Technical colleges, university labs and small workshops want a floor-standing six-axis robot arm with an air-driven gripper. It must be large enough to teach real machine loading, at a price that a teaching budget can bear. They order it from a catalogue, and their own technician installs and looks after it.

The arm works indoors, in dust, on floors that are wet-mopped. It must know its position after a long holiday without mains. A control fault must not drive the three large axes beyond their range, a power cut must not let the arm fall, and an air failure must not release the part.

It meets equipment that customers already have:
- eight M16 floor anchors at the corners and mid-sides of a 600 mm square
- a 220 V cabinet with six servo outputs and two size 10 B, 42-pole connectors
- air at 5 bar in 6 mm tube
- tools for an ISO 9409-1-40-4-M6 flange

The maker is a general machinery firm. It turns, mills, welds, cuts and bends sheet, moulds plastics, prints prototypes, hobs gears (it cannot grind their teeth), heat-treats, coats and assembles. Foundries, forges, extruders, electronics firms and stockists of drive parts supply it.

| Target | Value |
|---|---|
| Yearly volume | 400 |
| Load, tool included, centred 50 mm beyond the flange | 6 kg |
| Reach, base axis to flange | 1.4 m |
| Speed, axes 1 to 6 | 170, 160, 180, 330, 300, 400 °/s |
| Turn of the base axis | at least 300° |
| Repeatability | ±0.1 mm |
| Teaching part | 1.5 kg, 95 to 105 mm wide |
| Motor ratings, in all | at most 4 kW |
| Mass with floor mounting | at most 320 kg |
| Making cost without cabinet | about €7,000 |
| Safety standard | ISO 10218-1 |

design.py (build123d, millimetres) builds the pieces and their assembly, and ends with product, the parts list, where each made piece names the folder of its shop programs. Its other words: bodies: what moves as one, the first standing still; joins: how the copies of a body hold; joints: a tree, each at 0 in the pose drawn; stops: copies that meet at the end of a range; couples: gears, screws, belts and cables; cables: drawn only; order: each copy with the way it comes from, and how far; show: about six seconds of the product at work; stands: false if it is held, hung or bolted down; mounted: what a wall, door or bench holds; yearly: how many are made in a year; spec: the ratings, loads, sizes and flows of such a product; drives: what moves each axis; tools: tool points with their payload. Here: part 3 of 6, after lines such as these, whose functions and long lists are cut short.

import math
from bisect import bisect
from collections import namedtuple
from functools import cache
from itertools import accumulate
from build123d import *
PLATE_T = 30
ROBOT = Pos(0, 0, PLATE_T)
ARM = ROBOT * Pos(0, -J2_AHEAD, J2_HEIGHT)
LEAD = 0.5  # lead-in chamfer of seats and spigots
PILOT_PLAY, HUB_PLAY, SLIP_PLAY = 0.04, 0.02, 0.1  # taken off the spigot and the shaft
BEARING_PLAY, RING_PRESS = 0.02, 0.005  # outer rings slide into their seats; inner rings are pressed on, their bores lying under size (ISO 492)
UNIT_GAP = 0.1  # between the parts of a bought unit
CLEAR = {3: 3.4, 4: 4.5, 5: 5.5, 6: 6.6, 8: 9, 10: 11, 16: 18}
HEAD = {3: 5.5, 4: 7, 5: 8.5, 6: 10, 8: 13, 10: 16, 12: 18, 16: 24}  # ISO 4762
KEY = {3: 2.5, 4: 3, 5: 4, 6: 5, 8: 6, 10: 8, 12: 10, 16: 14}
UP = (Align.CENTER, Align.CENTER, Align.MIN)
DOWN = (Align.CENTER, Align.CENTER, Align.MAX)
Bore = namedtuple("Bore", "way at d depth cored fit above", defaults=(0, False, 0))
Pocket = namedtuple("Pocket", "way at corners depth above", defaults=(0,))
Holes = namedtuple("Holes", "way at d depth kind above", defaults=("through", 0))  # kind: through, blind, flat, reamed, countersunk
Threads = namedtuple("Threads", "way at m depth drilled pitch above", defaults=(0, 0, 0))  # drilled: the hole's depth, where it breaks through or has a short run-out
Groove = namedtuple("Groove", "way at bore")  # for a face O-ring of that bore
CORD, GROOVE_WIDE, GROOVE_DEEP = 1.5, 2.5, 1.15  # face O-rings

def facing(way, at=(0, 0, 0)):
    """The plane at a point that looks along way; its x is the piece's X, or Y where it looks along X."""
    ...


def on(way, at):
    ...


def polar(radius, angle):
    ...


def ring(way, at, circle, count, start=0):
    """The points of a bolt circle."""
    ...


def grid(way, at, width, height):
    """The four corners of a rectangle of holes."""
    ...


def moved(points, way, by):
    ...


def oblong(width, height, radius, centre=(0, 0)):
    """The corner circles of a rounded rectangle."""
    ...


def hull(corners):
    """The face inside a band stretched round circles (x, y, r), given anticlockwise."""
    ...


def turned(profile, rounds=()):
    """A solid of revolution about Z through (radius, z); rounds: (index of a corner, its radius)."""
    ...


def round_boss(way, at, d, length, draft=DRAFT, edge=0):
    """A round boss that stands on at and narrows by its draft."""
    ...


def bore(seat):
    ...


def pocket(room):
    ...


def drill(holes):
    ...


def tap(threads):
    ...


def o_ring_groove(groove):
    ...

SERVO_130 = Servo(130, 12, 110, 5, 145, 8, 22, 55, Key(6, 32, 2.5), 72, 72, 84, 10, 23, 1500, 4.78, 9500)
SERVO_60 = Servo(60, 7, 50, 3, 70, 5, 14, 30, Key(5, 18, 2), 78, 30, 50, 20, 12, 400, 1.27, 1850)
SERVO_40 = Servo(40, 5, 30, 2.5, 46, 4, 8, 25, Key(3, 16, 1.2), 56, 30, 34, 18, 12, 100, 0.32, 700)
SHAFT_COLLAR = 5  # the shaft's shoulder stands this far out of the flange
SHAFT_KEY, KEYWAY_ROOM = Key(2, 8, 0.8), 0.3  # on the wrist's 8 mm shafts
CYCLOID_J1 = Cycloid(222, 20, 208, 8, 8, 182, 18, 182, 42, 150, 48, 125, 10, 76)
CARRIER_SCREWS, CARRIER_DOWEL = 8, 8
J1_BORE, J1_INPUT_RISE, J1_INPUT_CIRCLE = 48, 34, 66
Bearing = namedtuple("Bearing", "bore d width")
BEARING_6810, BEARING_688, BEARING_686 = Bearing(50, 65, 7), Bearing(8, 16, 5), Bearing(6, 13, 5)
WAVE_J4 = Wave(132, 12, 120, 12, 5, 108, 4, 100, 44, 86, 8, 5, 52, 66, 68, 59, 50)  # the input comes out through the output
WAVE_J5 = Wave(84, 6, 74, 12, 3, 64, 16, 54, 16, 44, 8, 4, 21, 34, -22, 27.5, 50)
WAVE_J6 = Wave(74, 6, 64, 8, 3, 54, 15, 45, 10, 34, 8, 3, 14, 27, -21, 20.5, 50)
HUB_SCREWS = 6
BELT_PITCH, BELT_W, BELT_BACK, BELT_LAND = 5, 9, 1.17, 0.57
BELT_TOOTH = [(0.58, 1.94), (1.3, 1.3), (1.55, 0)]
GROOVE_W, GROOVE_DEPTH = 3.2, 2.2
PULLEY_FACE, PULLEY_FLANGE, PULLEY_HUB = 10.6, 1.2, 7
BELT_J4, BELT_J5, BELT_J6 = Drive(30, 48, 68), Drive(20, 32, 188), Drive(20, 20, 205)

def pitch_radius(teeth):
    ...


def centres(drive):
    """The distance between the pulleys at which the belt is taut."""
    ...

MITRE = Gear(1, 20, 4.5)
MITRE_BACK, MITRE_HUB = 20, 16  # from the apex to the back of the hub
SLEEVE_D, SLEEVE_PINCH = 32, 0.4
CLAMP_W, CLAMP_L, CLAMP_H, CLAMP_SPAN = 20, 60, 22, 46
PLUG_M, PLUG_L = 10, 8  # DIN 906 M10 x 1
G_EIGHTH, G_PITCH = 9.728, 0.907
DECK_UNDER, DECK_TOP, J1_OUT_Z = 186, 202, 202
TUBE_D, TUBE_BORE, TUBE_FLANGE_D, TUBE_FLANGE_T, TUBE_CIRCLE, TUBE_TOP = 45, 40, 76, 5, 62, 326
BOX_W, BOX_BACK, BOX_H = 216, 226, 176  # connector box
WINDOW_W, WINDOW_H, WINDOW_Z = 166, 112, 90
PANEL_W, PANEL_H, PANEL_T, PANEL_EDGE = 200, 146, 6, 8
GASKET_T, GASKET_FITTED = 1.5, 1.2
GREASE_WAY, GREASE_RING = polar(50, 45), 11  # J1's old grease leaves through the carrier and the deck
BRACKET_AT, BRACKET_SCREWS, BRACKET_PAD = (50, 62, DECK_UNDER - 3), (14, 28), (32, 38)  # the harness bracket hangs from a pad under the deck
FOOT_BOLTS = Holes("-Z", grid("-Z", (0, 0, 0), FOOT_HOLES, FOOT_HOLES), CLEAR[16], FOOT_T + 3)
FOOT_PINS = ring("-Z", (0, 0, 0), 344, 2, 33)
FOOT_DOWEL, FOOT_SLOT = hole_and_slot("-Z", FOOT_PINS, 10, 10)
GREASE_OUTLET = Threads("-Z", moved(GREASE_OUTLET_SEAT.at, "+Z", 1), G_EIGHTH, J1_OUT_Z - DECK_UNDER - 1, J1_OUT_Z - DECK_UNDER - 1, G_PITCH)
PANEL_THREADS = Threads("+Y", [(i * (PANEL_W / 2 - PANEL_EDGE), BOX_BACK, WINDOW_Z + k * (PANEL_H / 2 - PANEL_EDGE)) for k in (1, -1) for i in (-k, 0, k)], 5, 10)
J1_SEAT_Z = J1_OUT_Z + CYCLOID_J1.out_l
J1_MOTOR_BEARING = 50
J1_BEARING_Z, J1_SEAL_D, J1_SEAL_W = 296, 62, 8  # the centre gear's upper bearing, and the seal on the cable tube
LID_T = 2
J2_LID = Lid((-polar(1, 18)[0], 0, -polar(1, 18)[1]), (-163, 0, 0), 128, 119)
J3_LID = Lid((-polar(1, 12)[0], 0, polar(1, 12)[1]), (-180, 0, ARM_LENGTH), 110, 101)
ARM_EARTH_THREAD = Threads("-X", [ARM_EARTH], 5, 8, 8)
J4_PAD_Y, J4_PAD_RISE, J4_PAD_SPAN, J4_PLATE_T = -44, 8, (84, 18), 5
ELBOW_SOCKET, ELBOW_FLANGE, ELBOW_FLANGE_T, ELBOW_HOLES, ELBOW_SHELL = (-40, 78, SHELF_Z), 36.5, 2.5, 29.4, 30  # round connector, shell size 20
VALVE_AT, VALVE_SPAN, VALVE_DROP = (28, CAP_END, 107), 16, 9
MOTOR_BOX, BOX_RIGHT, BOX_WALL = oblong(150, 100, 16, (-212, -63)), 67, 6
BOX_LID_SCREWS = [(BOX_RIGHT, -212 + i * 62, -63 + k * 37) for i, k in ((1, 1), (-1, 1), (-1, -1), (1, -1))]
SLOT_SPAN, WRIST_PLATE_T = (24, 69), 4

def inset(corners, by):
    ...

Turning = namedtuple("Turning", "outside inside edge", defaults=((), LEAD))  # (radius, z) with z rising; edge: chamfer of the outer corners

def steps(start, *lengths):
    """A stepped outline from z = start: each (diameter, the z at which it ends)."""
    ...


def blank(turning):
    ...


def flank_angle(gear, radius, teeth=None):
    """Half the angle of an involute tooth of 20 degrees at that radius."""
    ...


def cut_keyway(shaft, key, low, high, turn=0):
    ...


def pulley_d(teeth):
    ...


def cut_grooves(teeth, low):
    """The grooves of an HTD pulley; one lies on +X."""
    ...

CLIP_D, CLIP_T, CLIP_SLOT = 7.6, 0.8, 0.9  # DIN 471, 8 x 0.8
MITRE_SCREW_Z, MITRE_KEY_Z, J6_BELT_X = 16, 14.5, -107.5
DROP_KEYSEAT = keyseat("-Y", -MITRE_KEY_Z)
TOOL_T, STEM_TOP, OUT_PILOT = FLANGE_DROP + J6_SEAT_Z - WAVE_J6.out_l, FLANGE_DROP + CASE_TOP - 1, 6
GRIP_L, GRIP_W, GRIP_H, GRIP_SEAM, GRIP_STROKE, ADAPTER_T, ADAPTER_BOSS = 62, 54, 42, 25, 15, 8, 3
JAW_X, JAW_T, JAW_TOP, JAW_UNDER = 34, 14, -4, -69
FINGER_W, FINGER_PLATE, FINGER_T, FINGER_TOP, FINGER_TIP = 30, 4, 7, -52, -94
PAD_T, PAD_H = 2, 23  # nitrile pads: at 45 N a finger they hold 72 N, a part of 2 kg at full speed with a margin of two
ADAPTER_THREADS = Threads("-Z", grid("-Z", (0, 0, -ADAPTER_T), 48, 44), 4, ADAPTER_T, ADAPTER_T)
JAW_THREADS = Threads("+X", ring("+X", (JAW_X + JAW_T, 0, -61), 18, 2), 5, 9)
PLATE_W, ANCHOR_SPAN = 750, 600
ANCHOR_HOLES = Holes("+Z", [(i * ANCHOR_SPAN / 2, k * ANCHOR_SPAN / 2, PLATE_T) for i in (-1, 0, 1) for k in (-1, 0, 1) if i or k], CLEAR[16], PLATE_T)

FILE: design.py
PLATE_BOLTS = Threads("+Z", moved(FOOT_BOLTS.at, "+Z", PLATE_T), 16, PLATE_T, PLATE_T)
PLATE_DOWELS = Holes("+Z", moved(FOOT_PINS, "+Z", PLATE_T), FOOT_DOWEL.d, PLATE_T + 3, "reamed")


def floor_plate_flat():
    return hull(oblong(PLATE_W, PLATE_W, 6))


def make_floor_plate():
    with BuildPart() as plate:
        extrude(floor_plate_flat(), PLATE_T, dir=(0, 0, 1))
        drill(ANCHOR_HOLES)
        drill(PLATE_DOWELS)
        tap(PLATE_BOLTS)
    return plate.part


def finger_pad_flat():
    return hull(oblong(FINGER_W - 1, PAD_H, 2.5))


def make_finger_pad():
    with BuildPart() as pad:
        extrude(finger_pad_flat(), PAD_T, dir=(0, 0, 1))
    return pad.part


def lid_flat(outline, holes):
    with BuildSketch(mode=Mode.PRIVATE) as flat:
        add(outline)
        with Locations(*holes):
            Circle(CLEAR[4] / 2, mode=Mode.SUBTRACT)
    return flat.face()


def arm_lid_flat(lid):
    return lid_flat(Face(Wire.make_circle(lid.d / 2)), ring("+Z", (0, 0, 0), lid.circle, 4, 45))


def motor_box_lid_flat():
    return lid_flat(hull(inset(MOTOR_BOX, 3)), [(y, z) for _, y, z in BOX_LID_SCREWS])


def make_shoulder_lid():
    with BuildPart() as lid:
        extrude(arm_lid_flat(J2_LID), LID_T, dir=(0, 0, 1))
    return lid.part


def make_elbow_lid():
    with BuildPart() as lid:
        extrude(arm_lid_flat(J3_LID), LID_T, dir=(0, 0, 1))
    return lid.part


def make_motor_box_lid():
    with BuildPart() as lid:
        extrude(motor_box_lid_flat(), LID_T, dir=(0, 0, 1))
    return lid.part


# Motor plates: sliding one in its slots tightens the belt
SLOT_L, SLOT_LAND, SPIGOT_ROOM = 13, 4.5, 0.3


def motor_threads(servo):
    thickness = J4_PLATE_T if servo is SERVO_60 else WRIST_PLATE_T
    return Threads("-Z", ring("-Z", (0, 0, 0), servo.circle, 4, 45), servo.screw, thickness, thickness)


def j4_motor_plate_flat():
    ears = J4_PAD_SPAN[1] + SLOT_L + 2 * SLOT_LAND
    with BuildSketch(mode=Mode.PRIVATE) as flat:
        RectangleRounded(SERVO_60.frame + 2, SERVO_60.frame + 2, 6)
        with Locations((0, J4_PAD_RISE)):
            RectangleRounded(J4_PAD_SPAN[0] + 16, ears, 5)
            with GridLocations(*J4_PAD_SPAN, 2, 2):
                SlotOverall(SLOT_L, CLEAR[4], 90, mode=Mode.SUBTRACT)
        fillet([v for v in flat.vertices() if abs(abs(v.X) - SERVO_60.frame / 2 - 1) < 1.5 and abs(abs(v.Y - J4_PAD_RISE) - ears / 2) < 0.01], 1)
        Circle((SERVO_60.spigot + SPIGOT_ROOM) / 2, mode=Mode.SUBTRACT)
    return flat.face()


def wrist_motor_plate_flat():
    with BuildSketch(mode=Mode.PRIVATE) as flat:
        RectangleRounded(SLOT_SPAN[0] + SLOT_L + 2 * SLOT_LAND, SLOT_SPAN[1] + 11, 6)
        with GridLocations(*SLOT_SPAN, 2, 2):
            SlotOverall(SLOT_L, CLEAR[4], mode=Mode.SUBTRACT)
        Circle((SERVO_40.spigot + SPIGOT_ROOM) / 2, mode=Mode.SUBTRACT)
    return flat.face()


def make_j4_motor_plate():
    with BuildPart() as plate:
        extrude(j4_motor_plate_flat(), J4_PLATE_T, dir=(0, 0, 1))
        tap(motor_threads(SERVO_60))
    return plate.part


def make_wrist_motor_plate():
    with BuildPart() as plate:
        extrude(wrist_motor_plate_flat(), WRIST_PLATE_T, dir=(0, 0, 1))
        tap(motor_threads(SERVO_40))
    return plate.part

# Connector panel, with the encoders' cells and their board on its back
SOCKETS_AT, SOCKET_CUT, SOCKET_HOLES, SOCKET_FLANGE = [(-34, 36), (-34, -36)], (65, 35), (83, 32), (93, 43, 4)  # heavy-duty housing, size 10 B, with a finger's room between the latches
BOARD_AT, BOARD_SIZE, BOARD_HOLES, BOARD_T, STANDOFF_L = (51, -33), (54, 40), (46, 32), 1.6, 10
CELL_SOCKETS, BOARD_OUTLET = [(18, 7), (18, -7)], (-20, 0)
CELLS_AT, CELL_D, CELL_L = (51, 13), 14.3, 50.3  # AA
STRAP_W, STRAP_T, STRAP_R, STRAP_FOOT, STRAP_SPAN, STRAP_PINCH = 20, 0.8, 0.8, 24, 40, 0.2
SOCKET_THREADS = Threads("+Z", [p for at in SOCKETS_AT for p in grid("+Z", (*at, PANEL_T), *SOCKET_HOLES)], 4, PANEL_T, PANEL_T)
STANDOFF_THREADS = Threads("-Z", grid("-Z", (*BOARD_AT, 0), *BOARD_HOLES), 3, PANEL_T, PANEL_T)
STRAP_THREADS = Threads("-Z", ring("-Z", (*CELLS_AT, 0), STRAP_SPAN, 2, 90), 3, PANEL_T, PANEL_T)
UNION_THREADS = Threads("+Z", [(30, 46, PANEL_T), (66, 46, PANEL_T)], 12, PANEL_T, PANEL_T, 1)  # air in, and J1's grease out
PLUG_PLATE_AT, PILLAR_SPAN, PILLAR_L = (SOCKETS_AT[0][0], 0), 72, 60
PILLAR_THREADS = Threads("-Z", ring("-Z", (*PLUG_PLATE_AT, 0), PILLAR_SPAN, 2), 5, PANEL_T, PANEL_T)
EARTH_THREAD = Threads("-Z", [(*PLUG_PLATE_AT, 0)], 5, PANEL_T, PANEL_T)
PANEL_HOLES = Holes("+Z", [(x, WINDOW_Z - z, PANEL_T) for x, _, z in PANEL_THREADS.at], CLEAR[5], PANEL_T)
PANEL_TAPS = (SOCKET_THREADS, STANDOFF_THREADS, STRAP_THREADS, UNION_THREADS, PILLAR_THREADS, EARTH_THREAD)


def connector_panel_flat():
    with BuildSketch(mode=Mode.PRIVATE) as flat:
        RectangleRounded(PANEL_W, PANEL_H, 6)
        with Locations(*SOCKETS_AT):
            RectangleRounded(*SOCKET_CUT, 2, mode=Mode.SUBTRACT)
    return flat.face()


def make_connector_panel():
    with BuildPart() as panel:
        extrude(connector_panel_flat(), PANEL_T, dir=(0, 0, 1))
        drill(PANEL_HOLES)
        for threads in PANEL_TAPS:
            tap(threads)
    return panel.part


def panel_gasket_flat():
    with BuildSketch(mode=Mode.PRIVATE) as flat:
        RectangleRounded(PANEL_W, PANEL_H, 6)
        RectangleRounded(WINDOW_W, WINDOW_H, 10, mode=Mode.SUBTRACT)
        with Locations(*[at[:2] for at in PANEL_HOLES.at]):
            Circle(PANEL_HOLES.d / 2, mode=Mode.SUBTRACT)
    return flat.face()


def make_panel_gasket():
    with BuildPart() as gasket:
        extrude(panel_gasket_flat(), GASKET_T, dir=(0, 0, 1))
    return gasket.part


# Plug plate, on two pillars behind the heavy sockets. The harness ends on it in six straight plugs, 30 across at most, which pass the 37.5 way of J1 one by one, the largest first
Coupler = namedtuple("Coupler", "d poles at")
COUPLERS = {"Power loom": Coupler(24, "shell 16, 26 poles, 250 V 7.5 A", [(0, -33)]), "Signal loom": Coupler(17, "M17, 17 poles, 60 V 3.6 A", [(0, 33)]),
            "Power line": Coupler(17, "M17, 9 poles, 630 V 14 A", [(-31, -20), (31, -20)]), "Encoder line": Coupler(12, "M12, 8 poles, 30 V 2 A", [(-31, 20), (31, 20)])}  # J1's, then J2's
PLUG_PLATE_SIZE, PLUG_PLATE_T, COUPLER_PLAY, COUPLER_FLAT = (90, 102), 4, 0.3, 0.8
PLUG_PLATE_HOLES = Holes("+Z", ring("+Z", (0, 0, PLUG_PLATE_T), PILLAR_SPAN, 2), CLEAR[5], PLUG_PLATE_T)


def flatted(d):
    """A circle with the flat that keeps a socket from turning."""
    with BuildSketch(mode=Mode.PRIVATE) as outline:
        Circle(d / 2)
        split(bisect_by=Plane.XZ.offset(COUPLER_FLAT - d / 2))
    return outline.face()


def plug_plate_flat():
    with BuildSketch(mode=Mode.PRIVATE) as flat:
        RectangleRounded(*PLUG_PLATE_SIZE, 12)
        for coupler in COUPLERS.values():
            with Locations(*coupler.at):
                add(flatted(coupler.d + COUPLER_PLAY), mode=Mode.SUBTRACT)
        with GridLocations(PILLAR_SPAN, 0, 2, 1):
            Circle(PLUG_PLATE_HOLES.d / 2, mode=Mode.SUBTRACT)
    return flat.face()


def make_plug_plate():
    with BuildPart() as plate:
        extrude(plug_plate_flat(), PLUG_PLATE_T, dir=(0, 0, 1))
    return plate.part


# Harness bracket: origin on the pad under the deck. Its clamp takes the twist and the weight of the lines off the plugs, and the clamp's screws face the window
BRACKET_T, BRACKET_R, BRACKET_W, BRACKET_TOE, CLAMP_DROP = 4, 4, 28, 37, 80
BRACKET_L, BASE_CLAMP = CLAMP_DROP + CLAMP_L / 2 + 2, (0, 0, CLAMP_DROP)
BRACKET_HOLES = Holes("+Z", [(-x, 0, BRACKET_T) for x in BRACKET_SCREWS], CLEAR[5], BRACKET_T)
BASE_CLAMP_THREADS = Threads("-X", ring("-X", BASE_CLAMP, CLAMP_SPAN, 2, 90), 5, BRACKET_T, BRACKET_T)


def make_harness_bracket():
    angle = [(-BRACKET_TOE, 0), (BRACKET_T, 0), (BRACKET_T, BRACKET_L), (0, BRACKET_L), (0, BRACKET_T), (-BRACKET_TOE, BRACKET_T)]
    with BuildPart() as bracket:
        with BuildSketch(Plane.XZ) as profile:
            Polygon(*angle, align=None)
            for index, radius in ((1, BRACKET_R + BRACKET_T), (4, BRACKET_R)):
                fillet(profile.vertices().sort_by_distance((*angle[index], 0))[0], radius)
        extrude(amount=BRACKET_W / 2, both=True)
        drill(BRACKET_HOLES)
        tap(BASE_CLAMP_THREADS)
    return bracket.part


STRAP_SIDE, STRAP_H = CELL_D + 0.2, CELL_D - STRAP_PINCH
STRAP_TAB, STRAP_END, STRAP_DROP = 8, CELL_L / 2 - 0.4, 10  # two tabs hold the cells by their sleeves
STRAP_HOLES = Holes("+Z", ring("+Z", (0, 0, STRAP_T), STRAP_SPAN, 2, 90), CLEAR[3], STRAP_T)


def make_battery_strap():
    half = [(0, STRAP_H), (STRAP_SIDE, STRAP_H), (STRAP_SIDE, 0), (STRAP_FOOT, 0), (STRAP_FOOT, STRAP_T), (STRAP_SIDE + STRAP_T, STRAP_T), (STRAP_SIDE + STRAP_T, STRAP_H + STRAP_T), (0, STRAP_H + STRAP_T)]
    tab = [(0, STRAP_H), (STRAP_END, STRAP_H), (STRAP_END, STRAP_H - STRAP_DROP), (STRAP_END + STRAP_T, STRAP_H - STRAP_DROP), (STRAP_END + STRAP_T, STRAP_H + STRAP_T), (0, STRAP_H + STRAP_T)]
    with BuildPart() as strap:
        with BuildSketch(Plane.YZ) as profile:
            Polygon(*half, align=None)
            for index, radius in ((1, STRAP_R), (2, STRAP_R + STRAP_T), (5, STRAP_R), (6, STRAP_R + STRAP_T)):
                fillet(profile.vertices().sort_by_distance((*half[index], 0))[0], radius)
            mirror(about=Plane.YZ)
        extrude(amount=STRAP_W / 2, both=True)
        with BuildSketch(Plane.XZ) as tabs:
            Polygon(*tab, align=None)
            for index, radius in ((1, STRAP_R), (4, STRAP_R + STRAP_T)):
                fillet(tabs.vertices().sort_by_distance((*tab[index], 0))[0], radius)
            mirror(about=Plane.YZ)
        extrude(amount=STRAP_TAB / 2, both=True)
        drill(STRAP_HOLES)
    return strap.part


def make_battery_board():
    with BuildPart() as board:
        Box(*BOARD_SIZE, BOARD_T, align=UP)
        drill(Holes("+Z", grid("+Z", (0, 0, BOARD_T), *BOARD_HOLES), 3.2, BOARD_T))
    return board.part


# ---------------------------------------------------------------- bought: servo motors (origin on the flange, shaft along +Z)
def servo_length(servo):
    return servo.stator + servo.brake + servo.cap_l


def servo_sockets(servo):
    """Where the sockets for power with brake, and for the encoder, stand."""
    side, end = on("+X", (servo.frame / 2, 0, -servo.stator - servo.brake / 2)), lambda x: on("-Z", (x, 0, -servo_length(servo)))
    if servo is SERVO_40:
        return end(9), end(-9)
    return side, end(0) if servo is SERVO_130 else on("+X", (servo.cap / 2 + 1, 0, servo.cap_l / 2 - servo_length(servo)))


def add_socket(servo, place):
    with Locations(place):
        add(turned([(0, -3), *steps(-3, (servo.socket + 3, 0), (servo.socket, servo.socket / 2)), (0, servo.socket / 2)]))


def servo_section(servo):
    """The square body, with its corners hollowed for the screws."""
    with BuildSketch(mode=Mode.PRIVATE) as body_section:
        Rectangle(servo.frame, servo.frame)
        reach = servo.circle / 2 * math.sqrt(0.5) + servo.frame / 2
        with GridLocations(2 * reach, 2 * reach, 2, 2):
            RectangleRounded(servo.frame + HEAD[servo.screw] + 1.5, servo.frame + HEAD[servo.screw] + 1.5, HEAD[servo.screw] / 2 + 0.7, mode=Mode.SUBTRACT)
        fillet([v for v in body_section.vertices() if max(abs(v.X), abs(v.Y)) > servo.frame / 2 - 0.01], servo.frame / 40)
    return body_section.face()


def rotor_steps(servo, gap=0):
    """The rotor inside the motor: encoder disc, brake disc, magnets and collar."""
    journal, back, brake = servo.shaft + 4, -servo.stator - servo.brake, -servo.stator - servo.brake / 2
    spans = [(servo.cap / 2, back - 4), (journal / 2, brake - 3), (0.6 * servo.frame, brake + 3), (journal, 6 - servo.stator), (0.52 * servo.frame, -servo.flange - 8), (journal, SHAFT_COLLAR)]
    return [(0, back - 6 - gap), *steps(back - 6 - gap, *[(d + 2 * gap, z + gap * (-1) ** k) for k, (d, z) in enumerate(spans)]), (0, SHAFT_COLLAR - gap)]


@cache
def make_servo_stator(servo):
    with BuildPart() as stator:
        extrude(hull(oblong(servo.frame, servo.frame, servo.frame / 10)), servo.flange, dir=(0, 0, -1))
        extrude(servo_section(servo), servo.stator, dir=(0, 0, -1))
        chamfer(stator.faces().sort_by(Axis.Z)[0].outer_wire().edges(), servo.frame / 100)
        add(blank(Turning(steps(-1, (servo.spigot - PILOT_PLAY, servo.spigot_h)))))
        add(turned(rotor_steps(servo, UNIT_GAP)), mode=Mode.SUBTRACT)
        Cylinder(servo.shaft / 2 + 2 + UNIT_GAP, 2 * SHAFT_COLLAR, align=UP, mode=Mode.SUBTRACT)
        drill(Holes("+Z", ring("+Z", (0, 0, 0), servo.circle, 4, 45), CLEAR[servo.screw], servo.flange))
    return stator.part


@cache
def make_servo_brake(servo):
    with BuildPart() as brake:
        extrude(Plane.XY.offset(-servo.stator) * servo_section(servo), servo.brake, dir=(0, 0, -1))
        chamfer(brake.edges().group_by(Axis.Z)[0], servo.frame / 60)
        add(turned(rotor_steps(servo, UNIT_GAP)), mode=Mode.SUBTRACT)
        if servo is not SERVO_40:
            add_socket(servo, servo_sockets(servo)[0])
    return brake.part


@cache
def make_servo_encoder(servo):
    back = -servo_length(servo)
    with BuildPart() as encoder:
        add(turned([(0, back), (servo.cap / 2, back), (servo.cap / 2, back + servo.cap_l), (0, back + servo.cap_l)], [(1, 2)]))
        for place in servo_sockets(servo)[servo is not SERVO_40 :]:
            add_socket(servo, place)
        add(turned(rotor_steps(servo, UNIT_GAP)), mode=Mode.SUBTRACT)
    return encoder.part


def shaft_thread(servo):
    return Threads("+Z", [(0, 0, servo.shaft_l)], servo.screw, 2.5 * servo.screw)


@cache
def make_servo_rotor(servo):
    with BuildPart() as rotor:
        add(turned(rotor_steps(servo)))
        add(blank(Turning(steps(0, (servo.shaft - HUB_PLAY, servo.shaft_l)))))
        with BuildSketch(facing("+X", (servo.shaft / 2 + servo.key.proud, 0, servo.shaft_l - 1 - servo.key.length / 2))):
            SlotOverall(servo.key.length, servo.key.width - HUB_PLAY, 90)
        extrude(amount=-2 * servo.key.proud)
        if servo is not SERVO_40:
            tap(shaft_thread(servo))
    return rotor.part


def plug_outlet(d):
    return 1.4 * d, 0, 1.05 * d


@cache
def make_motor_plug(d):
    """A keyed angle plug whose ring screws on to the socket; the cable leaves along +X."""
    reach, _, height = plug_outlet(d)
    with BuildPart() as plug:
        add(blank(Turning(steps(0, (1.25 * d, 0.6 * d), (d, 1.5 * d)), [(d / 2, 0), (d / 2, d / 2 + 0.5), (0, d / 2 + 0.5), (0, 1.5 * d)], d / 16)))
        add(round_boss("+X", (0, 0, height), 0.8 * d, reach, 1))
    return plug.part


# ---------------------------------------------------------------- bought: cycloidal reducers (origin on the seat, output along +Z)
LIP, RETAINER = 4, 1.5  # the shaft seal in the case's mouth; the plate that keeps the hollow input in


def main_bearing(unit):
    return Bearing(round(unit.spigot - 8 - 0.15 * unit.d), unit.spigot - 8, round(0.075 * unit.d))


def main_bearing_heights(unit):
    return 3 - unit.spigot_l, unit.body_l - LIP - main_bearing(unit).width


def case_holes(unit):
    return Holes("+Z", ring("+Z", (0, 0, unit.flange), unit.circle, unit.count, 180 / unit.count), CLEAR[unit.screw], unit.flange)


def carrier_threads(unit):
    return Threads("+Z", ring("+Z", (0, 0, unit.out_l), unit.out_circle, CARRIER_SCREWS, 22.5), unit.out_screw, 2 * unit.out_screw)


@cache
def make_cycloid_case(unit):
    bearing, (low, high) = main_bearing(unit), main_bearing_heights(unit)
    retainer = [(unit.hub + UNIT_GAP, RETAINER - unit.spigot_l)] * (unit is CYCLOID_J1)
    with BuildPart() as case:
        add(blank(Turning(steps(-unit.spigot_l, (unit.spigot - PILOT_PLAY, 0), (unit.d, unit.flange), (unit.body, unit.body_l)),
                          steps(-unit.spigot_l, *retainer, (bearing.d, low + bearing.width), (bearing.d - 8, high), (bearing.d, high + bearing.width), (unit.out + UNIT_GAP, unit.body_l)))))
        drill(case_holes(unit))
        o_ring_groove(Groove("-Z", (0, 0, 0), unit.spigot + 2))
        if unit is CYCLOID_J1:  # the grease goes in between the cranks
            drill(Holes("-Z", ring("-Z", (0, 0, -unit.spigot_l), 112, 8, 45), 26, RETAINER))
    return case.part


@cache
def make_main_bearing(bearing):
    """Rings and balls or rollers, as one section."""
    with BuildPart() as rings:
        add(blank(Turning(steps(0, (bearing.d, bearing.width)), steps(0, (bearing.bore + UNIT_GAP, bearing.width)))))
        for z in (0, bearing.width):
            with Locations((0, 0, z)):
                Torus((bearing.d + bearing.bore) / 4, (bearing.d - bearing.bore) / 12, mode=Mode.SUBTRACT)
    return rings.part


TUBE_CORD, TUBE_RING_Z = 2.5, CYCLOID_J1.out_l - 6
INPUT_COLLAR = (CYCLOID_J1.hub + 10, 8 - CYCLOID_J1.spigot_l)


@cache
def make_cycloid_carrier(unit):
    bearing, (low, high) = main_bearing(unit), main_bearing_heights(unit)
    hollow = [(INPUT_COLLAR[0] + UNIT_GAP, INPUT_COLLAR[1] + UNIT_GAP), (unit.hub + UNIT_GAP, 24), (TUBE_D + 0.5, TUBE_RING_Z - 1.7), (TUBE_D + 4, TUBE_RING_Z + 1.7), (TUBE_D + 0.5, unit.out_l)] if unit is CYCLOID_J1 else [(unit.hub + 1, unit.out_l)]
    back = RETAINER + UNIT_GAP - unit.spigot_l
    with BuildPart() as carrier:
        add(blank(Turning(steps(back, (bearing.bore + 8, low - UNIT_GAP), (bearing.bore, high + bearing.width + UNIT_GAP), (unit.out - PILOT_PLAY, unit.out_l)), steps(back, *hollow))))
        tap(carrier_threads(unit))
        drill(Holes("+Z", ring("+Z", (0, 0, unit.out_l), unit.out_circle, 1), CARRIER_DOWEL, 12, "blind"))
        if unit is CYCLOID_J1:
            drill(Holes("+Z", [(GREASE_WAY[0], -GREASE_WAY[1], unit.out_l)], 8, unit.out_l - back))
        else:
            o_ring_groove(Groove("+Z", (0, 0, unit.out_l), unit.hub + 12))
    return carrier.part


J1_INPUT_THREADS = Threads("-Z", ring("-Z", (0, 0, -J1_INPUT_RISE), J1_INPUT_CIRCLE, HUB_SCREWS), 5, 11)


def make_j1_input_shaft():
    with BuildPart() as shaft:
        add(blank(Turning(steps(-J1_INPUT_RISE, (CYCLOID_J1.hub - PILOT_PLAY, RETAINER + UNIT_GAP - CYCLOID_J1.spigot_l), INPUT_COLLAR, (CYCLOID_J1.hub - PILOT_PLAY, 24 - UNIT_GAP)), steps(-J1_INPUT_RISE, (J1_BORE, 24 - UNIT_GAP)))))
        tap(J1_INPUT_THREADS)
    return shaft.part


def input_end(unit):
    return unit.out_l - 10


@cache
def make_input_gear(unit, servo, setback):
    """It is keyed to the shaft of a motor whose flange lies setback behind the seat."""
    start, floor = SHAFT_COLLAR - setback, servo.shaft_l - setback + 1
    with BuildPart() as gear:
        add(blank(Turning(steps(start, (unit.hub, floor + 5), (unit.hub - 12, input_end(unit))), steps(start, (servo.shaft, floor), (CLEAR[servo.screw], input_end(unit))))))
        cut_keyway(servo.shaft, servo.key, start, floor)
    return gear.part


# ---------------------------------------------------------------- bought: strain-wave units (origin on the seat, output along +Z)
def roller_bearing(unit):
    return Bearing(round(0.74 * unit.body) - 4, unit.body - 4, round(0.12 * unit.body))


def roller_height(unit):
    return unit.out_l - 2 * unit.out_screw - 3 - roller_bearing(unit).width


def wave_tube(unit):
    """Diameter of the hollow shaft where it runs in the output."""
    return unit.hub if unit is WAVE_J4 else unit.bore + 4


def output_points(unit):
    return ring("+Z", (0, 0, unit.out_l), unit.out_circle, unit.out_count, 90 if unit is WAVE_J5 else 22.5)


def output_threads(unit):
    return Threads("+Z", output_points(unit)[unit is WAVE_J5 :], unit.out_screw, 2 * unit.out_screw + 1, 2 * unit.out_screw + 1.2)


def hub_threads(unit):
    way = "+Z" if unit is WAVE_J4 else "-Z"
    return Threads(way, ring(way, (0, 0, unit.hub_end), unit.hub_circle, HUB_SCREWS), 3, 10 if unit is WAVE_J4 else 7.5)


@cache
def make_wave_case(unit):
    bearing, low, top = roller_bearing(unit), roller_height(unit), unit.out_l - (5 if unit is WAVE_J4 else 3)
    rear = unit.bore if unit is WAVE_J4 else unit.hub + UNIT_GAP
    with BuildPart() as case:
        add(blank(Turning(steps(-unit.depth, (unit.body - PILOT_PLAY, 0), (unit.d, unit.flange), (unit.body, top)),
                          steps(-unit.depth, (rear, 3 - unit.depth), (bearing.bore + 4 + UNIT_GAP, low), (bearing.d, low + bearing.width), (unit.out + UNIT_GAP, top)), 0.3)))
        drill(case_holes(unit))
    return case.part


@cache
def make_wave_output(unit):
    """The flexible cup with the output's disc."""
    bearing, low, rim = roller_bearing(unit), roller_height(unit), 3 + UNIT_GAP - unit.depth
    with BuildPart() as output:
        add(blank(Turning(steps(rim, (bearing.bore + 4, low - UNIT_GAP), (bearing.bore, low + bearing.width + UNIT_GAP), (unit.out - PILOT_PLAY, unit.out_l)),
                          steps(rim, (bearing.bore + 2, low - 2), (wave_tube(unit) + UNIT_GAP, unit.out_l)), 0.3)))
        tap(output_threads(unit))
        drill(Holes("+Z", ring("+Z", (0, 0, unit.out_l), unit.out_circle, 1, {WAVE_J4: 0, WAVE_J5: 90, WAVE_J6: 180}[unit]), unit.out_screw, 6, "blind"))
        if unit is WAVE_J6:
            bore(Bore("+Z", (0, 0, unit.out_l), unit.bore + OUT_PILOT, 2.5))
    return output.part


@cache
def make_wave_input(unit):
    """The wave generator on its hollow shaft."""
    cam, rim, top = roller_bearing(unit).bore + 2 - UNIT_GAP, 3 + UNIT_GAP - unit.depth, min(roller_height(unit) - 2 - UNIT_GAP, 14 - unit.depth)
    start, end = (rim, unit.hub_end) if unit is WAVE_J4 else (unit.hub_end, unit.out_l - 3)
    hub = [] if unit is WAVE_J4 else [(unit.hub - PILOT_PLAY, rim)]
    with BuildPart() as generator:
        add(blank(Turning(steps(start, *hub, (cam, top), (wave_tube(unit) - PILOT_PLAY, end)), steps(start, (unit.bore, end)), 0.3)))
        tap(hub_threads(unit))
    return generator.part


# ---------------------------------------------------------------- bought: belts, motor pulleys and mitre gears
def belt_geometry(drive, turn):
    """Radii, lean and length of the runs, and where the first tooth lies when a groove of the driven pulley stands at turn."""
    r1, r2 = pitch_radius(drive.teeth), pitch_radius(drive.motor_teeth)
    lean = math.asin((r1 - r2) / centres(drive))
    return r1, r2, lean, centres(drive) * math.cos(lean), r1 * (math.radians(90 - turn) - lean) % BELT_PITCH


def motor_turn(drive, turn=0):
    """The angle at which a groove of the motor's pulley takes a tooth of the belt."""
    _, r2, lean, run, first = belt_geometry(drive, turn)
    return (90 - math.degrees(lean + (first - run) / r2)) % (360 / drive.motor_teeth)


def make_belt(drive, turn=0):
    """The driven pulley lies at the origin, the motor's along +X."""
    r1, r2, lean, run, first = belt_geometry(drive, turn)
    span, wrap = centres(drive), r2 * (math.pi - 2 * lean)

    def at(s, out):
        s %= drive.belt_teeth * BELT_PITCH
        if s < run:
            return (r1 + out) * math.sin(lean) + s * math.cos(lean), (r1 + out) * math.cos(lean) - s * math.sin(lean)
        if s < run + wrap:
            x, y = polar(r2 + out, 90 - math.degrees(lean + (s - run) / r2))
            return span + x, y
        if s < 2 * run + wrap:
            x, y = at(2 * run + wrap - s - 1e-9, out)
            return x, -y
        return polar(r1 + out, math.degrees(lean - (s - 2 * run - wrap) / r1) - 90)

    tooth = [(-u, deep) for u, deep in BELT_TOOTH[::-1]] + BELT_TOOTH
    inside = Wire.make_polygon([at(first + k * BELT_PITCH + u, -BELT_LAND - deep) for k in range(drive.belt_teeth) for u, deep in tooth])
    with BuildPart() as belt:
        extrude(Face(hull([(0, 0, r1 + BELT_BACK), (span, 0, r2 + BELT_BACK)]).outer_wire(), [inside]), BELT_W / 2, both=True)
    return belt.part


def pulley_screw(servo, hub=True):
    """The thread of a pulley's set screw: it bears on the key, or on the shaft where there is no hub."""
    teeth, z = (BELT_J4 if servo is SERVO_60 else BELT_J5).motor_teeth, (PULLEY_FACE / 2 + PULLEY_FLANGE + PULLEY_HUB / 2) * hub
    outer = servo.shaft / 2 + (10 if servo is SERVO_60 else 7) if hub else pulley_d(teeth) / 2 - GROOVE_DEPTH
    return Threads("+X", [(outer, 0, z)], servo.screw, outer - servo.shaft / 2, outer - servo.shaft / 2, above=0 if hub else GROOVE_DEPTH)


@cache
def make_motor_pulley(teeth, servo, hub=True):
    """Origin in the middle of the teeth; the hub stands on +Z."""
    face, edge, screw = PULLEY_FACE / 2, PULLEY_FACE / 2 + PULLEY_FLANGE, pulley_screw(servo, hub)
    rim, boss = pulley_d(teeth) + 4.4, [(2 * screw.at[0][0], edge + PULLEY_HUB)] * hub
    with BuildPart() as pulley:
        add(blank(Turning(steps(-edge, (rim, -face), (pulley_d(teeth), face), (rim, edge), *boss), steps(-edge, (servo.shaft, edge + PULLEY_HUB * hub)), 0.3)))
        cut_grooves(teeth, -face)
        cut_keyway(servo.shaft, servo.key if hub else SHAFT_KEY, -edge, edge + PULLEY_HUB, 0 if hub else 90)
        tap(screw)
    return pulley.part


MITRE_THREAD = Threads("+X", [(MITRE_HUB / 2, 0, MITRE_SCREW_Z)], 4, 4, 4)


@cache
def make_mitre_gear():
    """The apex lies at the origin; a tooth and the set screw stand on +X, the keyway on +Y."""
    pitch, lean = MITRE.module * MITRE.teeth / 2, math.sqrt(0.5)
    cone, root = pitch / lean, 1.25 * MITRE.module
    toe = 1 - MITRE.width / cone
    back = Plane((0, 0, 2 * pitch), x_dir=(lean, 0, -lean), z_dir=(lean, 0, lean))  # the back cone, unrolled at the tooth
    flank = [polar(r, flank_angle(MITRE, r, MITRE.teeth / lean) - 0.1) for r in (cone - root - 0.3, cone - 0.7, cone, cone + 0.5, cone + MITRE.module)]
    heel = [back.from_local_coords(p) for p in flank + [(x, -y) for x, y in flank[::-1]]]
    foot = (pitch - root * lean, pitch + root * lean)
    with BuildPart() as gear:
        add(turned([(4, foot[1] * toe), (foot[0] * toe, foot[1] * toe), foot, (MITRE_HUB / 2, 2 * pitch - MITRE_HUB / 2), (MITRE_HUB / 2, MITRE_BACK), (4.4, MITRE_BACK), (4, MITRE_BACK - 0.4)]))
        with PolarLocations(0, MITRE.teeth):
            add(Solid.make_loft([Wire.make_polygon([p * k for p in heel]) for k in (0.995, toe + 0.005)], ruled=True))
        cut_keyway(8, SHAFT_KEY, 0, MITRE_BACK, 90)
        tap(MITRE_THREAD)
    return gear.part


@cache
def make_shaft_key():
    with BuildPart() as key:
        extrude(hull(DROP_KEYSEAT.corners), SHAFT_KEY.width, dir=(0, 0, 1))
    return key.part


# ---------------------------------------------------------------- bought: gripper and air fittings
PISTON_D, PISTON_L, ROD_D, PISTON_AT, RACK_D, RACK_AT = 16, 6, 8, (15, -20), 10, (-9, -39)
PORT_THREADS = Threads("+Y", [(18, GRIP_W / 2, z) for z in (-25, -42)], 5, 5, 5.5)
GRIP_HEADS = Holes("-Z", moved(ADAPTER_THREADS.at, "-Z", GRIP_H), 7.5, 5, "flat")
GRIP_PINION_D = 2 * abs(RACK_AT[0]) - RACK_D


def piston_and_rack(gap, stroke):
    """The rods of the right jaw; with a gap and the stroke, the room that they run in."""
    head = -PISTON_L - GRIP_STROKE / 2
    piston = turned([(0, head), *steps(head, (PISTON_D + gap, head + PISTON_L + stroke), (ROD_D + gap, JAW_X + 1)), (0, JAW_X + 1)])
    return [on("+X", (0, *PISTON_AT)) * piston, round_boss("-X", (JAW_X + 1, *RACK_AT), RACK_D + gap, GRIP_L + stroke, 0)]


def make_gripper_body():
    with BuildPart() as gripper:
        extrude(Plane.XY.offset(-ADAPTER_T) * hull(oblong(GRIP_L, GRIP_W, 1.5)), GRIP_H, dir=(0, 0, -1))
        with Locations(*[(0, i * GRIP_W / 2, -ADAPTER_T - GRIP_SEAM) for i in (1, -1)]):  # grooves for position switches
            Box(GRIP_L, 4, 2.5, mode=Mode.SUBTRACT)
        with PolarLocations(0, 2):
            add(piston_and_rack(UNIT_GAP, GRIP_STROKE), mode=Mode.SUBTRACT)
        with Locations((0, 0, RACK_AT[1])):
            Cylinder(GRIP_PINION_D / 2 + UNIT_GAP / 2, RACK_D + 6 + UNIT_GAP, mode=Mode.SUBTRACT)
        drill(GRIP_HEADS)
        drill(Holes("-Z", GRIP_HEADS.at, CLEAR[4], GRIP_H))
        tap(PORT_THREADS)
    return gripper.part


@cache
def make_gripper_jaw():
    with BuildPart() as jaw:
        extrude(facing("+X", (JAW_X, 0, (JAW_TOP + JAW_UNDER) / 2)) * hull(oblong(GRIP_W, JAW_TOP - JAW_UNDER, 3)), JAW_T, dir=(1, 0, 0))
        add(piston_and_rack(0, 0))
        tap(JAW_THREADS)
    return jaw.part


def make_gripper_pinion():
    with BuildPart() as pinion:
        Cylinder(GRIP_PINION_D / 2 - 0.02, RACK_D + 6)
    return pinion.part


Fitting = namedtuple("Fitting", "thread pitch length hexagon body height reach")
ELBOW_M5, ELBOW_G, STRAIGHT_G = Fitting(5, 0.8, 4, 8, 10.5, 12, 18.5), Fitting(G_EIGHTH, G_PITCH, 6, 13, 12.5, 13, 20), Fitting(G_EIGHTH, G_PITCH, 6, 13, 10.5, 14, 0)
SILENCER, BULKHEAD = Fitting(G_EIGHTH, G_PITCH, 6, 11, 10, 14, 0), Fitting(12, 1, 16, 15, 12.5, 14, 0)


def hexagon(across, low, high, mode=Mode.ADD):
    extrude(Plane.XY.offset(low) * Face(Wire.make_polygon([polar(across / math.sqrt(3), 60 * k) for k in range(6)])), high - low, dir=(0, 0, 1), mode=mode)


@cache
def make_fitting(fitting):
    """A push-in fitting, seated on z = 0; the tube leaves along +Z, or along +X from an elbow."""
    top = fitting.height + fitting.body / 2 * bool(fitting.reach)
    with BuildPart() as part:
        add(blank(Turning(steps(-fitting.length, (fitting.thread, 2)))))
        hexagon(fitting.hexagon, 0, 4)
        add(blank(Turning(steps(4, (fitting.body, top + 0.3 * bool(fitting.reach))), edge=1)))
        if fitting.reach:
            add(round_boss("+X", (0, 0, fitting.height), fitting.body - 0.5, fitting.reach, 0, 1))
            drill(Holes("+X", [(fitting.reach, 0, fitting.height)], 2.5, fitting.reach, "flat"))
        drill(Holes("-Z", [(0, 0, -fitting.length)], 3, fitting.length + fitting.height + (-2 if fitting is SILENCER else 2), "flat"))
    return part.part


FLOW_VALVE_L, AIR_TUBE = 20, 4


@cache
def make_flow_valve():
    """An in-line throttle; the tube runs along Z."""
    with BuildPart() as valve:
        add(blank(Turning(steps(-FLOW_VALVE_L / 2, (10, FLOW_VALVE_L / 2)), steps(-FLOW_VALVE_L / 2, (AIR_TUBE + 0.2, FLOW_VALVE_L / 2)), 0.8)))
        add(round_boss("+X", (3, 0, 0), 7, 10, 0, 1))
    return valve.part


VALVE_L, VALVE_W, VALVE_T, COIL_L = 60, 27, 18, 26
VALVE_OUTLETS = Threads("+Y", [(x, VALVE_W / 2, VALVE_T / 2) for x in (-9.5, 9.5)], G_EIGHTH, 8, 8.2, G_PITCH)
VALVE_INLETS = Threads("-Y", [(x, -VALVE_W / 2, VALVE_T / 2) for x in (0, -16, 16)], G_EIGHTH, 8, 8.2, G_PITCH)  # supply, then the exhausts
VALVE_LEAD = (VALVE_L / 2 + 12 + COIL_L + 8, VALVE_W / 2 + 14, VALVE_T / 2)


def make_valve_body():
    with BuildPart() as valve:
        Box(VALVE_L, VALVE_W, VALVE_T, align=UP)
        with Locations((3.5, 0, VALVE_T / 2)):  # end cover and pilot block
            Box(VALVE_L + 17, VALVE_W - 1, VALVE_T - 0.6)
        drill(Holes("+Z", ring("+Z", (0, -VALVE_DROP, VALVE_T), VALVE_SPAN, 2), 3.3, VALVE_T))
        tap(VALVE_OUTLETS)
        tap(VALVE_INLETS)
    return valve.part


def make_valve_coil():
    with BuildPart() as coil:
        with Locations((VALVE_L / 2 + 12 + COIL_L / 2, VALVE_W / 2 - 1, VALVE_T / 2)):
            Box(COIL_L, 2 * COIL_L, VALVE_T - 1)
        chamfer(coil.edges().filter_by(Axis.Y), 0.8)
        add(round_boss("-X", VALVE_LEAD, 13, 10, 0))
    return coil.part


# ---------------------------------------------------------------- bought: fittings of the harness
CONDUIT_RISE, CONDUIT_REACH, CONDUIT_TURN, ELBOW_SOCKET_BACK = 26, 44, -108, 9
UNION_NUT = Threads("+Z", [(0, 0, ELBOW_FLANGE_T + 12)], ELBOW_SHELL, 11, pitch=1.5)


def make_elbow_socket():
    """The flange socket in which the six leads of J4 to J6 end"""
    with BuildPart() as socket:
        extrude(hull(oblong(ELBOW_FLANGE, ELBOW_FLANGE, 3)), ELBOW_FLANGE_T, dir=(0, 0, 1))
        add(blank(Turning(steps(-ELBOW_SOCKET_BACK, (ELBOW_SHELL - 0.5, 1), (ELBOW_SHELL, UNION_NUT.at[0][2])))))
        drill(Holes("+Z", grid("+Z", (0, 0, ELBOW_FLANGE_T), ELBOW_HOLES, ELBOW_HOLES), CLEAR[3], ELBOW_FLANGE_T))
    return socket.part


def make_conduit_elbow():
    """The keyed angle plug on the sleeve's end: only its union nut turns."""
    with BuildPart() as elbow:
        add(blank(Turning(steps(0, (35, CONDUIT_RISE)))))
        with Locations((0, 0, CONDUIT_RISE)):
            Sphere(19.5)
        add(round_boss("+X", (0, 0, CONDUIT_RISE), SLEEVE_D + 6, CONDUIT_REACH, 0, 2))
        drill(Holes("-Z", [(0, 0, 0)], ELBOW_SHELL, UNION_NUT.at[0][2] - ELBOW_FLANGE_T + 0.5, "flat"))
        drill(Holes("+X", [(CONDUIT_REACH, 0, CONDUIT_RISE)], SLEEVE_D + 0.4, 18, "flat"))
    return elbow.part


COUPLER_COLLAR, COUPLER_BACK, COUPLER_NUT = 3, 10, 4
COUPLER_RING_Z = PLUG_PLATE_T + COUPLER_NUT + 1


def coupler_length(d):
    return 2.5 * d


def coupler_thread(d):
    return Threads("+Z", [(0, 0, COUPLER_RING_Z + d / 2)], d, COUPLER_RING_Z + d / 2, pitch=1)


@cache
def make_plate_socket(d):
    """Its collar lies on z = 0, behind the plate; nut and plug run on the same thread."""
    with BuildPart() as socket:
        extrude(flatted(d), coupler_thread(d).depth, dir=(0, 0, 1))
        chamfer(socket.edges().group_by(Axis.Z)[-1], LEAD)
        add(blank(Turning(steps(-COUPLER_BACK, (d - 2, -COUPLER_COLLAR), (d + 5, 0)))))
    return socket.part


@cache
def make_socket_nut(d):
    with BuildPart() as nut:
        hexagon(d + 5, 0, COUPLER_NUT)
        Cylinder(d / 2, COUPLER_NUT, align=UP, mode=Mode.SUBTRACT)
    return nut.part


@cache
def make_straight_plug(d):
    """A keyed plug whose ring screws on to the socket; the cable leaves along +Z."""
    end = coupler_length(d)
    with BuildPart() as plug:
        add(blank(Turning(steps(0, (1.25 * d, 0.8 * d), (d, 2 * d), (0.85 * d, end)), [(d / 2, 0), (d / 2, d / 2), (0, d / 2), (0, end)], d / 16)))
    return plug.part


# Rubber glands grip the lines and close the ways round them. Each is slit to its holes, so that finished leads are laid in; the slits are left out
GROMMET_BORE, GROMMET_L, GROMMET_LIP, GROMMET_PRESS = 37.5, 10, (46, 2), 0.6
J1_LINES = [(4.5, 3, 7), (4, 11.5, 5), (8.5, -5, 9), (12, 2.5, 5), (-6, -5, 13), (-4.5, 8, 11), (2.5, -11.5, 6)]  # x, y and diameter: J1 power and encoder, J2 power and encoder, power loom, signal loom, air
J2_LINES = [(*at, d) for at, (_, _, d) in zip(((-8, 0), (9, 0), (0, -11.5)), J1_LINES[4:])]  # power loom, signal loom and air, in the bush on each side of J2
WRIST_LEADS = [(-4, 2, 5), (-3, -5, 4), (4, 5, 5), (4, -3, 4)]  # J5 power and encoder, J6 power and encoder


def make_grommet():
    """The lip lies on z = 0; the sleeve goes in along -Z."""
    with BuildPart() as grommet:
        add(blank(Turning(steps(-GROMMET_L, (TUBE_BORE + GROMMET_PRESS, 0), GROMMET_LIP), steps(-GROMMET_L, (GROMMET_BORE, GROMMET_LIP[1])), 0.6)))
    return grommet.part


def make_gland(d, length, lines, lip=GROMMET_LIP[1]):
    """The lip lies on z = 0; the plug goes in along -Z."""
    with BuildPart() as gland:
        add(blank(Turning(steps(-length, (d + GROMMET_PRESS, 0), *[(d + 5, lip)] * bool(lip)), edge=0.6)))
        for x, y, size in lines:
            drill(Holes("+Z", [(x, y, lip)], size, length + lip))
    return gland.part


CLIP_FOOT, CLIP_RISE, CLIP_TUBES = 3, 8, (-3, 3)

@cache
def make_tube_clip():
    """It holds both air tubes; origin under its screw."""
    with BuildPart() as clip:
        extrude(hull(oblong(14, 19, 2, (0, -4.5))), CLIP_FOOT, dir=(0, 0, 1))
        extrude(facing("+Y", (0, -14, (CLIP_RISE + 5) / 2)) * hull(oblong(14, CLIP_RISE + 3, 2)), 8, dir=(0, 1, 0))
        drill(Holes("-Y", [(x, -14, CLIP_RISE) for x in CLIP_TUBES], AIR_TUBE, 8))
        drill(Holes("+Z", [(0, 0, CLIP_FOOT)], CLEAR[4], CLIP_FOOT))
    return clip.part


@cache
def make_clamp_half():
    """The sleeve runs along Y, over the top."""
    with BuildPart() as half:
        extrude(hull(oblong(CLAMP_L, CLAMP_W, 4)), CLAMP_H, dir=(0, 0, 1))
        add(round_boss("+Y", (0, -CLAMP_W, CLAMP_H), SLEEVE_D - SLEEVE_PINCH, 2 * CLAMP_W, 0), mode=Mode.SUBTRACT)
        drill(Holes("+Z", ring("+Z", (0, 0, CLAMP_H), CLAMP_SPAN, 2), CLEAR[5], CLAMP_H))
    return half.part


SADDLE_EAR, SADDLE_WALL = 8, 4


def make_clamp_saddle():
    """The low cap of the elbow's clamp: origin on the sleeve, which runs along Y."""
    with BuildPart() as saddle:
        extrude(hull(oblong(CLAMP_L, CLAMP_W, 4)), SADDLE_EAR, dir=(0, 0, 1))
        add(round_boss("+Y", (0, -CLAMP_W / 2, 0), SLEEVE_D + 2 * SADDLE_WALL, CLAMP_W, 0))
        split(bisect_by=Plane.XY)
        add(round_boss("+Y", (0, -CLAMP_W, 0), SLEEVE_D - SLEEVE_PINCH, 2 * CLAMP_W, 0), mode=Mode.SUBTRACT)
        drill(Holes("+Z", ring("+Z", (0, 0, SADDLE_EAR), CLAMP_SPAN, 2), CLEAR[5], SADDLE_EAR))
    return saddle.part


# P-clip of J3's leads: they run along Y, over the origin
P_CLIP_D = 12  # diameter of the cable, pipe or hose that it holds
P_CLIP_W = 12  # width of the steel band
P_CLIP_T = 0.8  # thickness of the band
P_CLIP_LINER = 1.5  # thickness of the rubber under the band
P_CLIP_BEND = 1.5  # inner radius of the upper leg's bend
P_CLIP_HOLE = 5.3  # screw hole
P_CLIP_HX = 13.5  # from the bundle's axis to the screw
P_CLIP_END = 19.5  # from the bundle's axis to the legs' end
P_CLIP_RUN = 5.93  # straight rubber on the lower leg
P_CLIP_ARC = 289  # how far the rubber goes round the loop
P_CLIP_WIDE = 14.4  # width over the rubber
P_CLIP_RISE, P_CLIP_LEGS = P_CLIP_D / 2 + P_CLIP_LINER + P_CLIP_T, 2 * P_CLIP_T + 0.2


def make_p_clip_band():
    r, b = P_CLIP_D / 2 + P_CLIP_LINER + P_CLIP_T / 2, P_CLIP_BEND + P_CLIP_T / 2  # to the middle of the band: the loop, the upper leg's bend
    zl, zu = r + P_CLIP_T / 2, 1.5 * P_CLIP_T + 0.2
    fall = math.asin((zl - zu - b) / (r + b))
    xb = (r + b) * math.cos(fall)
    deg = math.degrees(fall)
    with BuildPart() as band:
        with BuildLine(Plane.XZ) as path:
            Line((P_CLIP_END, P_CLIP_T / 2), (0, P_CLIP_T / 2))
            CenterArc((0, zl), r, -90, -270 - deg)
            CenterArc((xb, zu + b), b, 180 - deg, 90 + deg)
            Line((xb, zu), (P_CLIP_END, zu))
        with BuildSketch(Plane(origin=(P_CLIP_END, 0, P_CLIP_T / 2), x_dir=(0, 1, 0), z_dir=(-1, 0, 0))):
            Rectangle(P_CLIP_W, P_CLIP_T)
        sweep(path=path.line)
        with Locations((P_CLIP_HX, 0)):
            Cylinder(P_CLIP_HOLE / 2, 10, mode=Mode.SUBTRACT)
        fillet(band.edges().filter_by(Axis.Z).group_by(Axis.X)[-1], 0.4 * P_CLIP_W)  # the legs' rounded ends
    return band.part


def make_p_clip_liner():
    r = P_CLIP_D / 2 + P_CLIP_LINER  # the band's inside
    zl = r + P_CLIP_T
    with BuildPart() as liner:
        with BuildSketch(Plane.YZ) as channel:  # a channel that grips the band's edges
            with Locations((0, (P_CLIP_T + P_CLIP_LINER - 0.8) / 2)):
                Rectangle(P_CLIP_WIDE, P_CLIP_T + P_CLIP_LINER + 0.8)
            with Locations((0, P_CLIP_T / 2)):
                Rectangle(P_CLIP_W + 0.1, P_CLIP_T + 0.1, mode=Mode.SUBTRACT)
            with Locations((0, -0.5)):
                Rectangle(P_CLIP_W - 4, 1.2, mode=Mode.SUBTRACT)
        extrude(amount=P_CLIP_RUN)
        revolve(channel.sketch, axis=Axis((0, 0, zl), (0, 1, 0)), revolution_arc=P_CLIP_ARC)
        split(bisect_by=Plane.XY)  # the screw presses the lips flat on the face below
    return liner.part


SOCKET_BACK = 15


@cache
def make_heavy_socket():
    """The bulkhead housing with its 42-pole insert and two latches."""
    length, width, thick = SOCKET_FLANGE
    with BuildPart() as socket:
        extrude(hull(oblong(length, width, 4)), thick, dir=(0, 0, 1))
        extrude(hull(oblong(length - 20, width, 5)), 27, dir=(0, 0, 1))
        extrude(hull(oblong(SOCKET_CUT[0] - 3, SOCKET_CUT[1] - 3, 2)), SOCKET_BACK, dir=(0, 0, -1))
        pocket(Pocket("+Z", (0, 0, 27), oblong(length - 28, width - 8, 3), 12))
        with Locations((0, 0, 15)):
            with GridLocations(7, 4.6, 7, 6):
                Box(1.6, 1.6, 9, align=UP)
        with Locations(*[(0, i * (width / 2 + 1.5), 19) for i in (1, -1)]):
            Box(length - 36, 3, 12)
        drill(Holes("+Z", grid("+Z", (0, 0, thick), *SOCKET_HOLES), CLEAR[4], thick))
    return socket.part


@cache
def make_cell():
    with BuildPart() as cell:
        add(blank(Turning(steps(0, (CELL_D, CELL_L - 1.2), (5.1, CELL_L)), edge=0.4)))
    return cell.part


def make_earth_tag():
    with BuildPart() as tag:
        extrude(hull([(0, 0, 4.5), (12, 0, 2.5)]), TAG_T, dir=(0, 0, 1))
        add(round_boss("+X", (8, 0, 2.6), 5, 10, 0))
        Cylinder(2.65, 4, mode=Mode.SUBTRACT)
    return tag.part


LEAD_PLUG_L = 30


def make_lead_plug():
    """A round plug that fits the P-clip; the cable enters at the origin."""
    with BuildPart() as plug:
        add(blank(Turning(steps(0, (P_CLIP_D, LEAD_PLUG_L)), edge=1)))
        drill(Holes("+Z", [(0, 0, LEAD_PLUG_L)], 8, 10, "flat"))
    return plug.part


# ---------------------------------------------------------------- bought: standard parts
@cache
def make_screw(standard, m, length):
    tip = [(0, -length), (0.38 * m, -length), (m / 2, 0.12 * m - length)]
    head, key = {"ISO4762": ([(m / 2, 0), (HEAD[m] / 2, 0), (HEAD[m] / 2, 0.9 * m), (HEAD[m] / 2 - 0.1 * m, m), (0, m)], KEY[m]),
                 "ISO7380": ([(m / 2, 0), (BUTTON.get(m, 0) / 2, 0), (BUTTON.get(m, 0) / 2, 0.08 * m), (0.8 * m, 0.3 * m), (0.42 * m, 0.55 * m), (0, 0.55 * m)], SMALL_KEY.get(m)),
                 "ISO10642": ([(m / 2, -0.62 * m), (1.12 * m, 0), (0, 0)], SMALL_KEY.get(m)),
                 "ISO4026": ([(m / 2, 0), (0, 0)], m / 2), "ROD": ([(m / 2, 0), (0, 0)], 0)}[standard]
    with BuildPart() as screw:
        add(turned(tip + head))
        if key:
            hexagon(key, head[-1][1] - 0.38 * m, head[-1][1], Mode.SUBTRACT)
    return screw.part


BUTTON, SMALL_KEY = {3: 5.7, 4: 7.6, 5: 9.5, 6: 10.5}, {3: 2, 4: 2.5, 5: 3, 6: 4}
WASHERS = {4: (4.3, 9, 0.8), 16: (17, 30, 3), 6: (6.4, 25, 1.5)}  # ISO 7089; the M6 one is a penny washer
LOCK_WASHER, TAG_T = (5.3, 10, 0.6), 0.8  # DIN 6798 A, under the earth screws


@cache
def make_ring(bore_d, d, height):
    with BuildPart() as washer:
        Cylinder(d / 2, height, align=UP)
        Cylinder(bore_d / 2, height, align=UP, mode=Mode.SUBTRACT)
    return washer.part


@cache
def make_dowel(d, length):
    with BuildPart() as dowel:
        add(blank(Turning(steps(0, (d, length)), edge=d / 10)))
    return dowel.part


# Diamond pins: a round shank, and a head relieved to two lands. The pilot centres a reducer; the pin, its lands along the bolt circle, only turns it into place
DIAMOND_SHANK, DIAMOND_PRESS, DIAMOND_PLAY, DIAMOND_LAND, DIAMOND_ANGLE = {3: 5.5, 4: 4, 5: 6, 8: 9}, 0.02, 0.03, 0.2, 60


@cache
def make_diamond_pin(d, length):
    """The lands look along y."""
    land, shank = DIAMOND_LAND * d / 2, DIAMOND_SHANK[d]
    waist = land + d / 2 * math.tan(math.radians(DIAMOND_ANGLE / 2))
    with BuildPart() as pin:
        add(blank(Turning(steps(0, (d + DIAMOND_PRESS, shank), (d - DIAMOND_PLAY, length)), edge=d / 10)))
        with BuildSketch(Plane.XY.offset(shank)):
            Circle(d)
            Polygon((waist, 0), (land, d / 2), (-land, d / 2), (-waist, 0), (-land, -d / 2), (land, -d / 2), align=None, mode=Mode.SUBTRACT)
        extrude(amount=length - shank, mode=Mode.SUBTRACT)
    return pin.part


def make_anchor_nut():
    with BuildPart() as nut:
        hexagon(24, 0, 14.8)
        add(turned([(8, 0), (12, 0), (14.5, 1.4), (14.5, 13.4), (12, 14.8), (8, 14.8)]), mode=Mode.INTERSECT)
    return nut.part


def standoff_threads(m, length):
    """The stud, and the thread in the top."""
    return Threads("+Z", [(0, 0, 0)], m, PANEL_T), Threads("+Z", [(0, 0, length)], m, 2 * m)


@cache
def make_standoff(m, length, across):
    stud, thread = standoff_threads(m, length)
    with BuildPart() as standoff:
        hexagon(across, 0, length)
        Cylinder(m / 2, stud.depth, align=DOWN)
        tap(thread)
    return standoff.part


@cache
def make_grease_plug():
    with BuildPart() as plug:
        add(blank(Turning(steps(-PLUG_L, (PLUG_M, 0)), edge=0.6)))
        hexagon(5, -4, 0, Mode.SUBTRACT)
    return plug.part


@cache
def make_o_ring(bore_d, cord=CORD):
    with BuildPart() as o_ring:
        Torus((bore_d + cord) / 2, cord / 2)
    return o_ring.part


def make_shaft_seal(shaft, d, width):
    """The air side lies on z = 0."""
    shell = [(0.93, 0), (1, 0.1), (1, 0.9), (0.93, 1), (0.76, 1), (0.72, 0.95), (0.72, 0.28)]
    lip = [(0.3, 0.28), (0.25, 0.42), (0.4, 0.6), (0.36, 0.88), (0.3, 0.95), (0.23, 0.95), (0, 0.72), (0.2, 0.28), (0.22, 0)]
    with BuildPart() as seal:
        add(turned([(shaft / 2 + a * (d - shaft) / 2, b * width) for a, b in shell] + [(shaft / 2 + a * width, b * width) for a, b in lip]))
    return seal.part


RACE = {BEARING_688: 10.6, BEARING_686: 8.2}
BALL_CIRCLE, BALL_D, BALLS = 57.5, 3.75, 28  # of the 6810


@cache
def make_bearing_ring(bearing, outer):
    inside, outside = (RACE[bearing] + UNIT_GAP, bearing.d) if outer else (bearing.bore - RING_PRESS, RACE[bearing])
    with BuildPart() as race:
        add(blank(Turning(steps(0, (outside, bearing.width)), steps(0, (inside, bearing.width)), 0.2)))
    return race.part


def make_thin_ring(outer):
    """A ring of the 6810, with the balls' groove."""
    bore_d, d, width = BEARING_6810
    inside, outside = (BALL_CIRCLE + 0.6 * BALL_D, d) if outer else (bore_d - RING_PRESS, BALL_CIRCLE - 0.6 * BALL_D)
    with BuildPart() as race:
        with BuildSketch(Plane.XZ) as section:
            with Locations(((inside + outside) / 4, width / 2)):
                Rectangle((outside - inside) / 2, width)
            chamfer(section.vertices(), 0.04 * width)
            with Locations((BALL_CIRCLE / 2, width / 2)):
                Circle(0.52 * BALL_D, mode=Mode.SUBTRACT)
        revolve(axis=Axis.Z)
    return race.part


def make_caged_balls():
    with BuildPart() as balls:
        with BuildSketch(Plane.XZ):
            with Locations((BALL_CIRCLE / 2, BEARING_6810.width / 2 + 0.2 * BALL_D)):
                Rectangle(0.35 * BALL_D, 0.8 * BALL_D)
        revolve(axis=Axis.Z)
        with Locations((0, 0, BEARING_6810.width / 2)):
            with PolarLocations(BALL_CIRCLE / 2, BALLS):
                Sphere(BALL_D / 2)
    return balls.part


def make_circlip():
    with BuildPart() as clip:
        with BuildSketch():
            with Locations((0, 0.3)):
                Circle(CLIP_D / 2 + 1.2)
            with Locations((0, -4.6)):
                RectangleRounded(6.6, 4, 0.8)
            Circle(CLIP_D / 2, mode=Mode.SUBTRACT)
            Rectangle(1.8, 8, align=(Align.CENTER, Align.MAX), mode=Mode.SUBTRACT)
            with Locations((-2.1, -5.4), (2.1, -5.4)):
                Circle(0.6, mode=Mode.SUBTRACT)
        extrude(amount=CLIP_T)
    return clip.part


# ---------------------------------------------------------------- where things stand
def seats(frame, feature, lift=0):
    """The places on a feature's holes, lift above their face."""
    return [frame * on(feature.way, p) for p in moved(feature.at, feature.way, lift)]


OVER = Rot(X=180)
PANEL = ROBOT * on("+Y", (0, BOX_BACK + GASKET_FITTED, WINDOW_Z))
BRACKET = ROBOT * on("-Z", BRACKET_AT) * Rot(Z=90)
PLUG_PLATE = PANEL * on("-Z", (*PLUG_PLATE_AT, -PILLAR_L))
UNIONS = seats(PANEL, UNION_THREADS)
GREASE_ELBOW = seats(ROBOT, GREASE_OUTLET)[0] * Rot(Z=90)
BOARD = PANEL * on("-Z", (*BOARD_AT, -STANDOFF_L))
STRAP = PANEL * on("-Z", (*CELLS_AT, 0))
EARTHS = [seats(PANEL, EARTH_THREAD)[0] * Rot(Z=180), seats(ARM, ARM_EARTH_THREAD)[0] * Rot(Z=-90)]
J1_TUBE = ROBOT * Pos(0, 0, J1_OUT_Z - TUBE_FLANGE_T)
J1_UNIT = ROBOT * on("-Z", (0, 0, J1_SEAT_Z))
J1_GEAR = ROBOT * Pos(0, 0, J1_SEAT_Z + J1_INPUT_RISE) * Rot(Z=J1_MOTOR_BEARING)
CENTRE_BEARING = ROBOT * Pos(0, 0, J1_BEARING_Z)
